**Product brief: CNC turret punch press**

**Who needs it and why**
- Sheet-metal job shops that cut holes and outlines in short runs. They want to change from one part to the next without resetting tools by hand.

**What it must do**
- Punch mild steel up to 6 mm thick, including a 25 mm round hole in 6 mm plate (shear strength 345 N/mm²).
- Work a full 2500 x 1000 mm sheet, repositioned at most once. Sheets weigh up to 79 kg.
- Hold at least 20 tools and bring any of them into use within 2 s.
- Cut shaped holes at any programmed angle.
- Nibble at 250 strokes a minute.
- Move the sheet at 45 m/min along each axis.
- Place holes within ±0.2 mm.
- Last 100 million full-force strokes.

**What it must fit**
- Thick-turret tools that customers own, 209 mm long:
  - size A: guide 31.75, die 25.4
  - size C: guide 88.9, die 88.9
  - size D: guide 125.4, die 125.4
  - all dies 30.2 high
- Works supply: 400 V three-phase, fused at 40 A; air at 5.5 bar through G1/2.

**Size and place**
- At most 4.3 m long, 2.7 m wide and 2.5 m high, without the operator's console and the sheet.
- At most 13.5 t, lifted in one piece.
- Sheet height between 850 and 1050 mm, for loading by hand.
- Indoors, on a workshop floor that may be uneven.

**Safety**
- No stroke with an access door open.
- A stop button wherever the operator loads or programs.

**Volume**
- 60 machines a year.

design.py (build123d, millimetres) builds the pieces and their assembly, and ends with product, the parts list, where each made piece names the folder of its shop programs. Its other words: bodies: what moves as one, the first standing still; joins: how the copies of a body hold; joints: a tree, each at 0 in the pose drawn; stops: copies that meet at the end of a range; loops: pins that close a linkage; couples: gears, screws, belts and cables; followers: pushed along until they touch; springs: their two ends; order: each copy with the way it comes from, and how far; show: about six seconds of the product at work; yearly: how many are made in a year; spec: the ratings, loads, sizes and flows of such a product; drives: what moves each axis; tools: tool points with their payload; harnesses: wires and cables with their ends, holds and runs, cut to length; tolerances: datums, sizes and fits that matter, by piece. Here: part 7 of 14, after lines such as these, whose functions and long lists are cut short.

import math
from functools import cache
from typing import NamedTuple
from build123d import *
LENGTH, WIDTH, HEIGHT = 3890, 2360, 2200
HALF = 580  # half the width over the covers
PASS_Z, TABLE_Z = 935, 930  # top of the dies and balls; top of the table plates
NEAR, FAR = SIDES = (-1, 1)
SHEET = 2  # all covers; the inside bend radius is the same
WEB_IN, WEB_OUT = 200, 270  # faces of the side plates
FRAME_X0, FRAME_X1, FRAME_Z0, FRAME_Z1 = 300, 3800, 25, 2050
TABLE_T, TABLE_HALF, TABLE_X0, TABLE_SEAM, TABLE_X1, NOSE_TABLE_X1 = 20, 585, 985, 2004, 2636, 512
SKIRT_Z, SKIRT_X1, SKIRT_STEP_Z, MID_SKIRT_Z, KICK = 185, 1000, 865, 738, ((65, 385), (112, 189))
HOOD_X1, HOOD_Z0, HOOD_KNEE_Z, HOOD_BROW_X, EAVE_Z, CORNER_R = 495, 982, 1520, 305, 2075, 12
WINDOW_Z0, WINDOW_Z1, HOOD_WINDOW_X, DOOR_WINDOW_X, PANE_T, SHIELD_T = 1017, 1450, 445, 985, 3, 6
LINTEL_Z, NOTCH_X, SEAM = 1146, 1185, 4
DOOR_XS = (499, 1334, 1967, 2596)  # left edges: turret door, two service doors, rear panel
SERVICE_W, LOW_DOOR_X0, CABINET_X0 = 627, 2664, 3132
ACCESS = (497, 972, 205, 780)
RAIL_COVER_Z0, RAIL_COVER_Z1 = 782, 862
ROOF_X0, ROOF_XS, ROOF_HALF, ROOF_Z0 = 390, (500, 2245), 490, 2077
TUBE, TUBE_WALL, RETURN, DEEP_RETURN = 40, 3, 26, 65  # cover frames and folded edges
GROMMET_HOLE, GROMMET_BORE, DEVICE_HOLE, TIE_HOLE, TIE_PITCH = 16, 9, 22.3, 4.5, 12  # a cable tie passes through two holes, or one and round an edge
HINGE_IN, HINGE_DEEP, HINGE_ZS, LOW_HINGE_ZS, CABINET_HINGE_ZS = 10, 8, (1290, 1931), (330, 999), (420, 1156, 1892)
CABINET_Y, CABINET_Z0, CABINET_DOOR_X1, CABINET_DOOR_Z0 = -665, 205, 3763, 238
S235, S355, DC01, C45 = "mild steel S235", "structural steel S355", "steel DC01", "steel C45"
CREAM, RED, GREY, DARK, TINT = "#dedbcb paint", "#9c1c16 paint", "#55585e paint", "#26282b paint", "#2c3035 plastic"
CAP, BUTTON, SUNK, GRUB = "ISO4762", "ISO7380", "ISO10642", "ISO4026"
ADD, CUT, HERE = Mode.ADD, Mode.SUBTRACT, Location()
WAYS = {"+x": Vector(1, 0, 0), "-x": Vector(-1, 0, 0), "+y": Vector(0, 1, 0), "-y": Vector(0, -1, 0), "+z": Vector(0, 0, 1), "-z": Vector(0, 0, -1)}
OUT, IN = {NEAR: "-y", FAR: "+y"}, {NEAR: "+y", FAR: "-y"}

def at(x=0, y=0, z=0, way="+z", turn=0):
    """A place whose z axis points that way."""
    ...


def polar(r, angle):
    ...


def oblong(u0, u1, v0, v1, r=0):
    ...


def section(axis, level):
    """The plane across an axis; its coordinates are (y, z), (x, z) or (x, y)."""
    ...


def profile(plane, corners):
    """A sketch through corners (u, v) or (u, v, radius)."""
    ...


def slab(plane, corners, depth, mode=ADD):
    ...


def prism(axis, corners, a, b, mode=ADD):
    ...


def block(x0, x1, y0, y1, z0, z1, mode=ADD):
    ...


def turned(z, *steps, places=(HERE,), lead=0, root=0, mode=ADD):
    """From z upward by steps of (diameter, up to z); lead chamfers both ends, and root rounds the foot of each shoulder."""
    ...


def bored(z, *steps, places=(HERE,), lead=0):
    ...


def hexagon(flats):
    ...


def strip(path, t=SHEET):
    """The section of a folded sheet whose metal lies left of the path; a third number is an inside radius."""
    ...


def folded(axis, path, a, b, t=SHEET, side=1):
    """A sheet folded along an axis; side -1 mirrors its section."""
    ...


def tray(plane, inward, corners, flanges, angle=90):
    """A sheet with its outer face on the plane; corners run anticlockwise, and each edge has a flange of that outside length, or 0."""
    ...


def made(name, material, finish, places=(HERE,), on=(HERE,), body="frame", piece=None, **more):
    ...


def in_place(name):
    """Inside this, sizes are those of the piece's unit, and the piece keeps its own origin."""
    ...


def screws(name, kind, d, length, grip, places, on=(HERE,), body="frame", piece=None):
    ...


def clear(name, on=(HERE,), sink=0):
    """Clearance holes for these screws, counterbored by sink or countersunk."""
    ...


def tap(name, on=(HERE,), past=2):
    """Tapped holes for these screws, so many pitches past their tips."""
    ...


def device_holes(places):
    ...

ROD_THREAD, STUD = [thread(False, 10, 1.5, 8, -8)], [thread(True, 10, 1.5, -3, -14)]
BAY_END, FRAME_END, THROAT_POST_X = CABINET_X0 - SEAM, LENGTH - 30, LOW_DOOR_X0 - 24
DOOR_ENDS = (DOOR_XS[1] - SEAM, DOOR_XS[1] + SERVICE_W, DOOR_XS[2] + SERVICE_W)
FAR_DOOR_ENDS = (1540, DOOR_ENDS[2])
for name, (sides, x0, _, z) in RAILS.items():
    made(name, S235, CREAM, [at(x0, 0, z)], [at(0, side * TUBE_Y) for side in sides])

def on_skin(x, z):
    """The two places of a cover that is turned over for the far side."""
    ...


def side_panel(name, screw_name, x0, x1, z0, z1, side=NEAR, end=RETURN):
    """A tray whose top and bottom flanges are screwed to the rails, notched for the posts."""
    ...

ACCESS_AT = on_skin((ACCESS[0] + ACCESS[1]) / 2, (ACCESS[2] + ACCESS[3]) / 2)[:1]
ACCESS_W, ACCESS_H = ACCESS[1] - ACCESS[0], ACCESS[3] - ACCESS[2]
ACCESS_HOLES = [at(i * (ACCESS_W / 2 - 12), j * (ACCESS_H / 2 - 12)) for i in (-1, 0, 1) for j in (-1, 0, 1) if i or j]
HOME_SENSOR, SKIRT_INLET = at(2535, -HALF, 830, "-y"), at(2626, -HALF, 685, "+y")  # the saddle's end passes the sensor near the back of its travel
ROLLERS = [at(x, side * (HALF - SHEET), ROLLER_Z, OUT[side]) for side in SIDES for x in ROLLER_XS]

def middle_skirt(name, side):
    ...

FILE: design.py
def make_middle_skirt():
    with BuildPart() as p:
        add(middle_skirt("Middle skirt", NEAR))
        with in_place("Middle skirt"):
            bored(0, (GROMMET_HOLE, SHEET), places=[SKIRT_INLET])
    return p.part


def make_far_middle_skirt():
    return middle_skirt("Far middle skirt", FAR)


def make_y_home_sensor():
    with BuildPart() as p:
        prism("z", oblong(-18, 18, -38, 12, 3), 0, 4)
        prism("z", oblong(-18, 18, -38, -8, 3), 4, 8)
        clear("Home sensor screw")
    return p.part


def make_rear_panel():
    return side_panel("Rear panel", "Rear panel screw", DOOR_XS[3] + 2, BAY_END, LINTEL_Z + 2, EAVE_Z)


def make_corner_panel():
    return side_panel("Corner panel", "Corner panel screw", CABINET_X0, LENGTH, SKIRT_Z, EAVE_Z, FAR, DEEP_RETURN)


def make_throat_filler():
    with BuildPart() as p, in_place("Throat filler"):
        tray(section("y", -HALF), NEAR, oblong(DOOR_XS[3] + 12, LOW_DOOR_X0 - SEAM, 960, LINTEL_Z - 2), [0, 30, 0, RETURN])
    return p.part


def make_nose_skirt():
    top, (knee, toe) = TABLE_Z - TABLE_T, KICK
    end, r = SKIRT_X1 - 2, CORNER_R - SHEET
    with BuildPart() as p, in_place("Nose skirt"):
        folded("z", [(end, HALF), (0, HALF, r), (0, -HALF, r), (end, -HALF)], SKIRT_Z + 4, top - 4)
        prism("y", [(-1, SKIRT_Z), (toe[0], SKIRT_Z), toe, knee, (-1, knee[1])], -HALF, HALF, CUT)  # undercut
        block(HOOD_X1, end, -HALF, HALF, SKIRT_STEP_Z, top, CUT)  # the dies are changed here
        for side in SIDES:
            folded("x", [(HALF - DEEP_RETURN, SKIRT_Z), (HALF, SKIRT_Z), (HALF, SKIRT_Z + 10)], toe[0], end, side=side)
            folded("x", [(HALF, top - 10), (HALF, top), (HALF - DEEP_RETURN, top)], CORNER_R + 2, HOOD_X1, side=side)
        prism("y", oblong(ACCESS[0] + 25, ACCESS[1] - 25, ACCESS[2] + 25, ACCESS[3] - 25, 10), -HALF, 0, CUT)
        bored(-SHEET, (8.7, 0), places=[panel * hole for panel in ACCESS_AT for hole in ACCESS_HOLES])
        for name in ("Nose skirt screw", "Nose table screw", "Kick plate screw"):
            clear(name)
    return p.part


def make_kick_plate():
    (knee, toe), y = KICK, HALF - SHEET
    with BuildPart() as p, in_place("Kick plate"):
        folded("y", [(CORNER_R, knee[1]), knee, toe], 4 - y, y - 4)
        for side in SIDES:  # ears
            folded("x", [(y - 10, knee[1]), (y, knee[1]), (y, 410)], CORNER_R + 2, knee[0] - 8, side=side)
            prism("y", oblong(CORNER_R + 2, 118, 405, 466), side * y, side * (y - SHEET))
        tap("Kick plate screw")
    return p.part


def make_access_panel():
    with BuildPart() as p:
        prism("z", oblong(-ACCESS_W / 2, ACCESS_W / 2, -ACCESS_H / 2, ACCESS_H / 2, 3), 0, SHEET)
        clear("Access panel screw")
    return p.part


def make_access_panel_nut():
    with BuildPart() as p:
        turned(-0.9, (8.7, 0), (11, 4))
        bored(-0.9, (6, 4))
    return p.part


def make_roller_rail():
    with BuildPart() as p, in_place("Roller rail"):
        block(SKIRT_X1 + 2, TABLE_X1, SHEET - HALF, 14 - HALF, MID_SKIRT_Z + 0.5, MID_SKIRT_Z + 100.5)
        bored(-12, (10, 0), places=ROLLERS)
        tap("Rail cover screw", past=5)
        tap("Home sensor screw", [HOME_SENSOR], past=9)
    return p.part


def make_rail_arm():
    with BuildPart() as p:
        block(-30, 30, -25, HALF - 14 - 370, 0, 30)
        bored(0, (13.5, 30))
    return p.part


def rail_cover(name, side):
    with BuildPart() as p, in_place(name):
        folded("x", [(HALF, RAIL_COVER_Z0), (HALF, RAIL_COVER_Z1), (HALF - 18, RAIL_COVER_Z1)], SKIRT_X1 + 2, LOW_DOOR_X0 - 14, side=side)
        clear("Rail cover screw")
        clear("Home sensor screw", [HOME_SENSOR])
    return p.part


def make_near_rail_cover():
    return rail_cover("Near rail cover", NEAR)


def make_far_rail_cover():
    return rail_cover("Far rail cover", FAR)


def make_table_roller():
    with BuildPart() as p:
        turned(-12, (10, 0), (18, 20), (29.9, 40), lead=1)
        prism("z", hexagon(6), 35, 40, CUT)
    return p.part


# ---- Nose hood
made("Hood", DC01, CREAM, [at(z=HOOD_Z0)])
made("Hood sill", DC01, CREAM, [at(z=HOOD_Z0)])
made("Hood top", DC01, CREAM, [at(HOOD_BROW_X, 0, EAVE_Z)])
made("Hood window", "PC", TINT, [at(z=WINDOW_Z0)])
HOOD_LEAN = HOOD_BROW_X / (EAVE_Z - HOOD_KNEE_Z)


def make_hood():
    r, lip, shoulder = CORNER_R - SHEET, HALF - DEEP_RETURN, HOOD_KNEE_Z + CORNER_R / HOOD_LEAN
    with BuildPart() as p, in_place("Hood"):
        folded("z", [(HOOD_X1, lip), (HOOD_X1, HALF), (0, HALF, r), (0, -HALF, r), (HOOD_X1, -HALF), (HOOD_X1, -lip)], HOOD_Z0, EAVE_Z)
        prism("y", [(-1, shoulder), (CORNER_R, shoulder), (HOOD_BROW_X, EAVE_Z), (-1, EAVE_Z)], -HALF, HALF, CUT)
        block(-1, CORNER_R, CORNER_R - HALF, HALF - CORNER_R, HOOD_KNEE_Z, shoulder, CUT)
        for side in SIDES:  # each round corner rises to the slope, with its edge square to the sheet
            spokes = [Vector(*polar(1, 180 - side * 15 * k)) for k in range(7)]
            planes = [Plane((CORNER_R, side * (HALF - CORNER_R), shoulder), x_dir=spoke, z_dir=spoke.cross(WAYS["+z"])) for spoke in spokes]
            add(loft([profile(plane, oblong(r - 1, CORNER_R + 1, CORNER_R * plane.x_dir.X / HOOD_LEAN, 5)) for plane in planes], mode=Mode.PRIVATE), mode=CUT)
        block(-1, HOOD_WINDOW_X, -HALF, HALF, HOOD_Z0, WINDOW_Z1, CUT)
        device_holes([HOOD_SELECTOR, *HOOD_JOGS, *HOOD_STOPS])
        tap("Hood plate screw", [HOOD_PLATE])
        clear("Hood screw")
    return p.part


def make_hood_sill():
    """The band under the window; its butt welds are ground flush."""
    r = CORNER_R - SHEET
    with BuildPart() as p, in_place("Hood sill"):
        folded("z", [(HOOD_WINDOW_X, HALF), (0, HALF, r), (0, -HALF, r), (HOOD_WINDOW_X, -HALF)], HOOD_Z0, WINDOW_Z0)
    return p.part


def make_hood_top():
    y = HALF - SHEET
    slope = Plane((0, 0, HOOD_KNEE_Z), x_dir=(0, -1, 0), z_dir=(-1, 0, HOOD_LEAN))
    with BuildPart() as p, in_place("Hood top"):
        folded("y", [(HOOD_X1 - 5, EAVE_Z), (HOOD_BROW_X, EAVE_Z, CORNER_R - SHEET), (HOOD_LEAN, HOOD_KNEE_Z + 1)], -y, y)
        for side in SIDES:  # clear of the hood's round corners
            slab(slope, [(side * (y - 11), 0), (side * y, 0), (side * y, 24)], -SHEET, CUT)
    return p.part


def make_hood_window():
    x, y, r = HOOD_WINDOW_X + 20, HALF - SHEET, SHIELD_T
    with BuildPart() as p, in_place("Hood window"):
        folded("z", [(x, y), (SHEET, y, r), (SHEET, -y, r), (x, -y)], WINDOW_Z0 - 20, WINDOW_Z1 + 20, t=SHIELD_T)
    return p.part


# ---- Roof and end panel, screwed to posts on the frame
ROOF_POSTS = [at(x, side * 235, FRAME_Z1) for x in (820, 2000, 2500, 3680) for side in SIDES]
END_POSTS = [at(FRAME_X1, side * 170, z, "+x") for z in (380, 1930) for side in SIDES]
ROOF_SECTION = [(HALF - 28, ROOF_Z0), (HALF, ROOF_Z0), (ROOF_HALF, HEIGHT), (-ROOF_HALF, HEIGHT), (-HALF, ROOF_Z0), (28 - HALF, ROOF_Z0)]
screws("Roof screw", BUTTON, 8, 16, SHEET, [at(z=HEIGHT - FRAME_Z1)], ROOF_POSTS, piece="Cover screw")
screws("End panel screw", BUTTON, 8, 16, SHEET, [at(z=LENGTH - FRAME_X1)], END_POSTS, piece="Cover screw")
made("Roof post", S235, GREY, on=ROOF_POSTS)
made("End post", S235, "zinc steel", on=END_POSTS, threads=STUD)
made("Front roof", DC01, GREY, [at(ROOF_XS[0], 0, HEIGHT)])
made("Rear roof", DC01, GREY, [at(ROOF_XS[1], 0, HEIGHT)])
made("Roof hip", DC01, GREY, [at(ROOF_X0, 0, ROOF_Z0)])
made("Roof gable", DC01, GREY, [at(LENGTH, 0, ROOF_Z0)])
made("End panel", DC01, CREAM, [at(LENGTH, 0, SKIRT_Z)])


def make_roof_post():
    with BuildPart() as p:
        block(-15, 15, -15, 15, 0, HEIGHT - FRAME_Z1 - SHEET)
        tap("Roof screw")
    return p.part


def make_end_post():
    length = LENGTH - FRAME_X1 - SHEET
    with BuildPart() as p:
        turned(-14, (10, -3), (7.8, 0), (25, length), lead=1)
        bored(-13, (6, 13), places=[at(z=length / 2, way="+x")])  # for a tommy bar
        tap("End panel screw")
    return p.part


def roof(name, x0, x1):
    with BuildPart() as p, in_place(name):
        folded("x", ROOF_SECTION, x0, x1)
        clear("Roof screw", ROOF_POSTS)
    return p.part


def make_front_roof():
    return roof("Front roof", ROOF_XS[0], ROOF_XS[1] - 1)


def make_rear_roof():
    return roof("Rear roof", ROOF_XS[1] + 1, LENGTH - SHEET)


def make_roof_hip():
    """The front and two three-cornered cheeks; the folds stop short of the corners."""
    run, rise, inset, relief = ROOF_XS[0] - ROOF_X0, HEIGHT - ROOF_Z0, HALF - ROOF_HALF, 6
    high, slope, ridge = math.hypot(run, rise), math.hypot(inset, rise), math.hypot(run, inset, rise)
    front = Plane((ROOF_X0, 0, ROOF_Z0), x_dir=(0, -1, 0), z_dir=(-rise, 0, run))
    fold = front.z_dir.get_angle(Vector(0, rise, inset))
    back = 2 * SHEET * math.tan(math.radians(fold / 2))
    half = [(HALF - (back * ridge + inset * v) / high, v) for v in (0, high - 2.5)]
    with BuildPart() as p, in_place("Roof hip"):
        slab(front, half + [(-u, v) for u, v in half[::-1]], -SHEET)
        for side in SIDES:
            corner, along = Vector(ROOF_X0, side * HALF, ROOF_Z0), Vector(run, -side * inset, rise) / ridge
            across = Plane(corner + along * relief, x_dir=front.z_dir.cross(along) * side, z_dir=along * -side)
            slab(across, strip([(-back - 1, 0), (0, 0), polar(back + 1, fold)]), side * (2 * relief - ridge))
            cheek = Plane(corner, x_dir=(1, 0, 0), z_dir=(0, side * rise, inset))
            slab(cheek, [(back * ridge / slope, 0), (run, 0), (run, side * (back * ridge / run - slope))], -SHEET)
    return p.part


def make_roof_gable():
    with BuildPart() as p, in_place("Roof gable"):
        prism("x", [(*corner, 2 * SHEET) for corner in ROOF_SECTION[1:5]], LENGTH - SHEET, LENGTH)
    return p.part


def make_end_panel():
    with BuildPart() as p, in_place("End panel"):
        tray(section("x", LENGTH), -1, oblong(2 - WEB_OUT, HALF - DEEP_RETURN - 2, SKIRT_Z, EAVE_Z), [RETURN] * 4)
        with Locations(*[at(0, y, z + 20 * k) for y in (-100, 100) for z in (650, 1400) for k in range(8)]):  # vents
            block(LENGTH - SHEET, LENGTH, -80, 80, 0, 6, CUT)
        clear("End panel screw", END_POSTS)
    return p.part


# ======== Doors, each hinged at its rear edge and shut by a cam behind the post
class Door(NamedTuple):
    piece: str
    side: int
    face: float
    x0: float
    x1: float
    z0: float
    z1: float
    hinge_zs: tuple
    latches: list

    def place(self, x, z):
        return at(x, self.face, z, OUT[self.side])

    def hinges(self):
        return [at(self.x1 - HINGE_IN, self.face - self.side * HINGE_DEEP, z, "+z" if self.side == NEAR else "-z") for z in self.hinge_zs]


HANDLE_Z = (LINTEL_Z + EAVE_Z) / 2
DOORS = {}
for side, word, service, ends in ((NEAR, "Near", "Service door", DOOR_ENDS), (FAR, "Far", "Far service door", FAR_DOOR_ENDS)):
    DOORS[f"{word.lower()} turret door"] = Door(f"{word} turret door", side, side * HALF, DOOR_XS[0], ends[0], HOOD_Z0, EAVE_Z, HINGE_ZS, [(553, HANDLE_Z)])
    for k, x0 in enumerate(DOOR_XS[1:3] if side == NEAR else [ends[0] + SEAM], 1):
        DOORS[f"{word.lower()} service door {k}"] = Door(service, side, side * HALF, x0, ends[k], LINTEL_Z, EAVE_Z, HINGE_ZS, [(x0 + 64, HANDLE_Z)])
    DOORS[f"{word.lower()} low door"] = Door(f"{word} low door", side, side * HALF, LOW_DOOR_X0, BAY_END, SKIRT_Z, LINTEL_Z - 2, LOW_HINGE_ZS, [(2721, 585)])
COVER_DOORS = dict(DOORS)
CABINET_DOOR = DOORS["cabinet door"] = Door("Cabinet door", NEAR, CABINET_Y, CABINET_X0 + 4, CABINET_DOOR_X1, CABINET_DOOR_Z0, EAVE_Z, CABINET_HINGE_ZS, [(3200, 361), (3200, 1827)])
HINGES = [(name, place) for name, door in DOORS.items() for place in door.hinges()]
LATCHES = [(name, f"{name} latch" + (f" {k + 1}" if door is CABINET_DOOR else ""), door.place(*spot)) for name, door in DOORS.items() for k, spot in enumerate(door.latches)]
HANDLES, LOCKS = LATCHES[:-2], LATCHES[-2:]
HANDLE_GRIP, LOCK_GRIP = 30 + TUBE, 30 + SHEET  # from the door's face to the cam
HANDLE_W, HANDLE_H = 24, 100  # its cut-out
CAMS = [place * at(z=-grip) for latches, grip in ((HANDLES, HANDLE_GRIP), (LOCKS, LOCK_GRIP)) for _, _, place in latches]
HINGE, HANDLE, LOCK = "concealed weld-on cabinet hinge 60, loose pin", "snap-in flush lever handle 28 x 112 with cam", "quarter-turn cabinet lock with cam"


def column(rows, k):
    return [row[k] for row in rows]


screws("Cam screw", BUTTON, 5, 10, 3, [at(z=-3, way="-z")], CAMS, column(LATCHES, 1), piece="Guard screw")
for piece in dict.fromkeys(door.piece for door in DOORS.values()):
    alike = {name: door for name, door in DOORS.items() if door.piece == piece}
    made(piece, DC01, RED if piece in ("Service door", "Far service door") else CREAM, on=[d.place(d.x0, (d.z0 + d.z1) / 2) for d in alike.values()], body=list(alike))
made("Door window", "PC", "#17191b plastic", on=on_skin(DOOR_XS[0], (WINDOW_Z0 + WINDOW_Z1) / 2), body=("near turret door", "far turret door"))
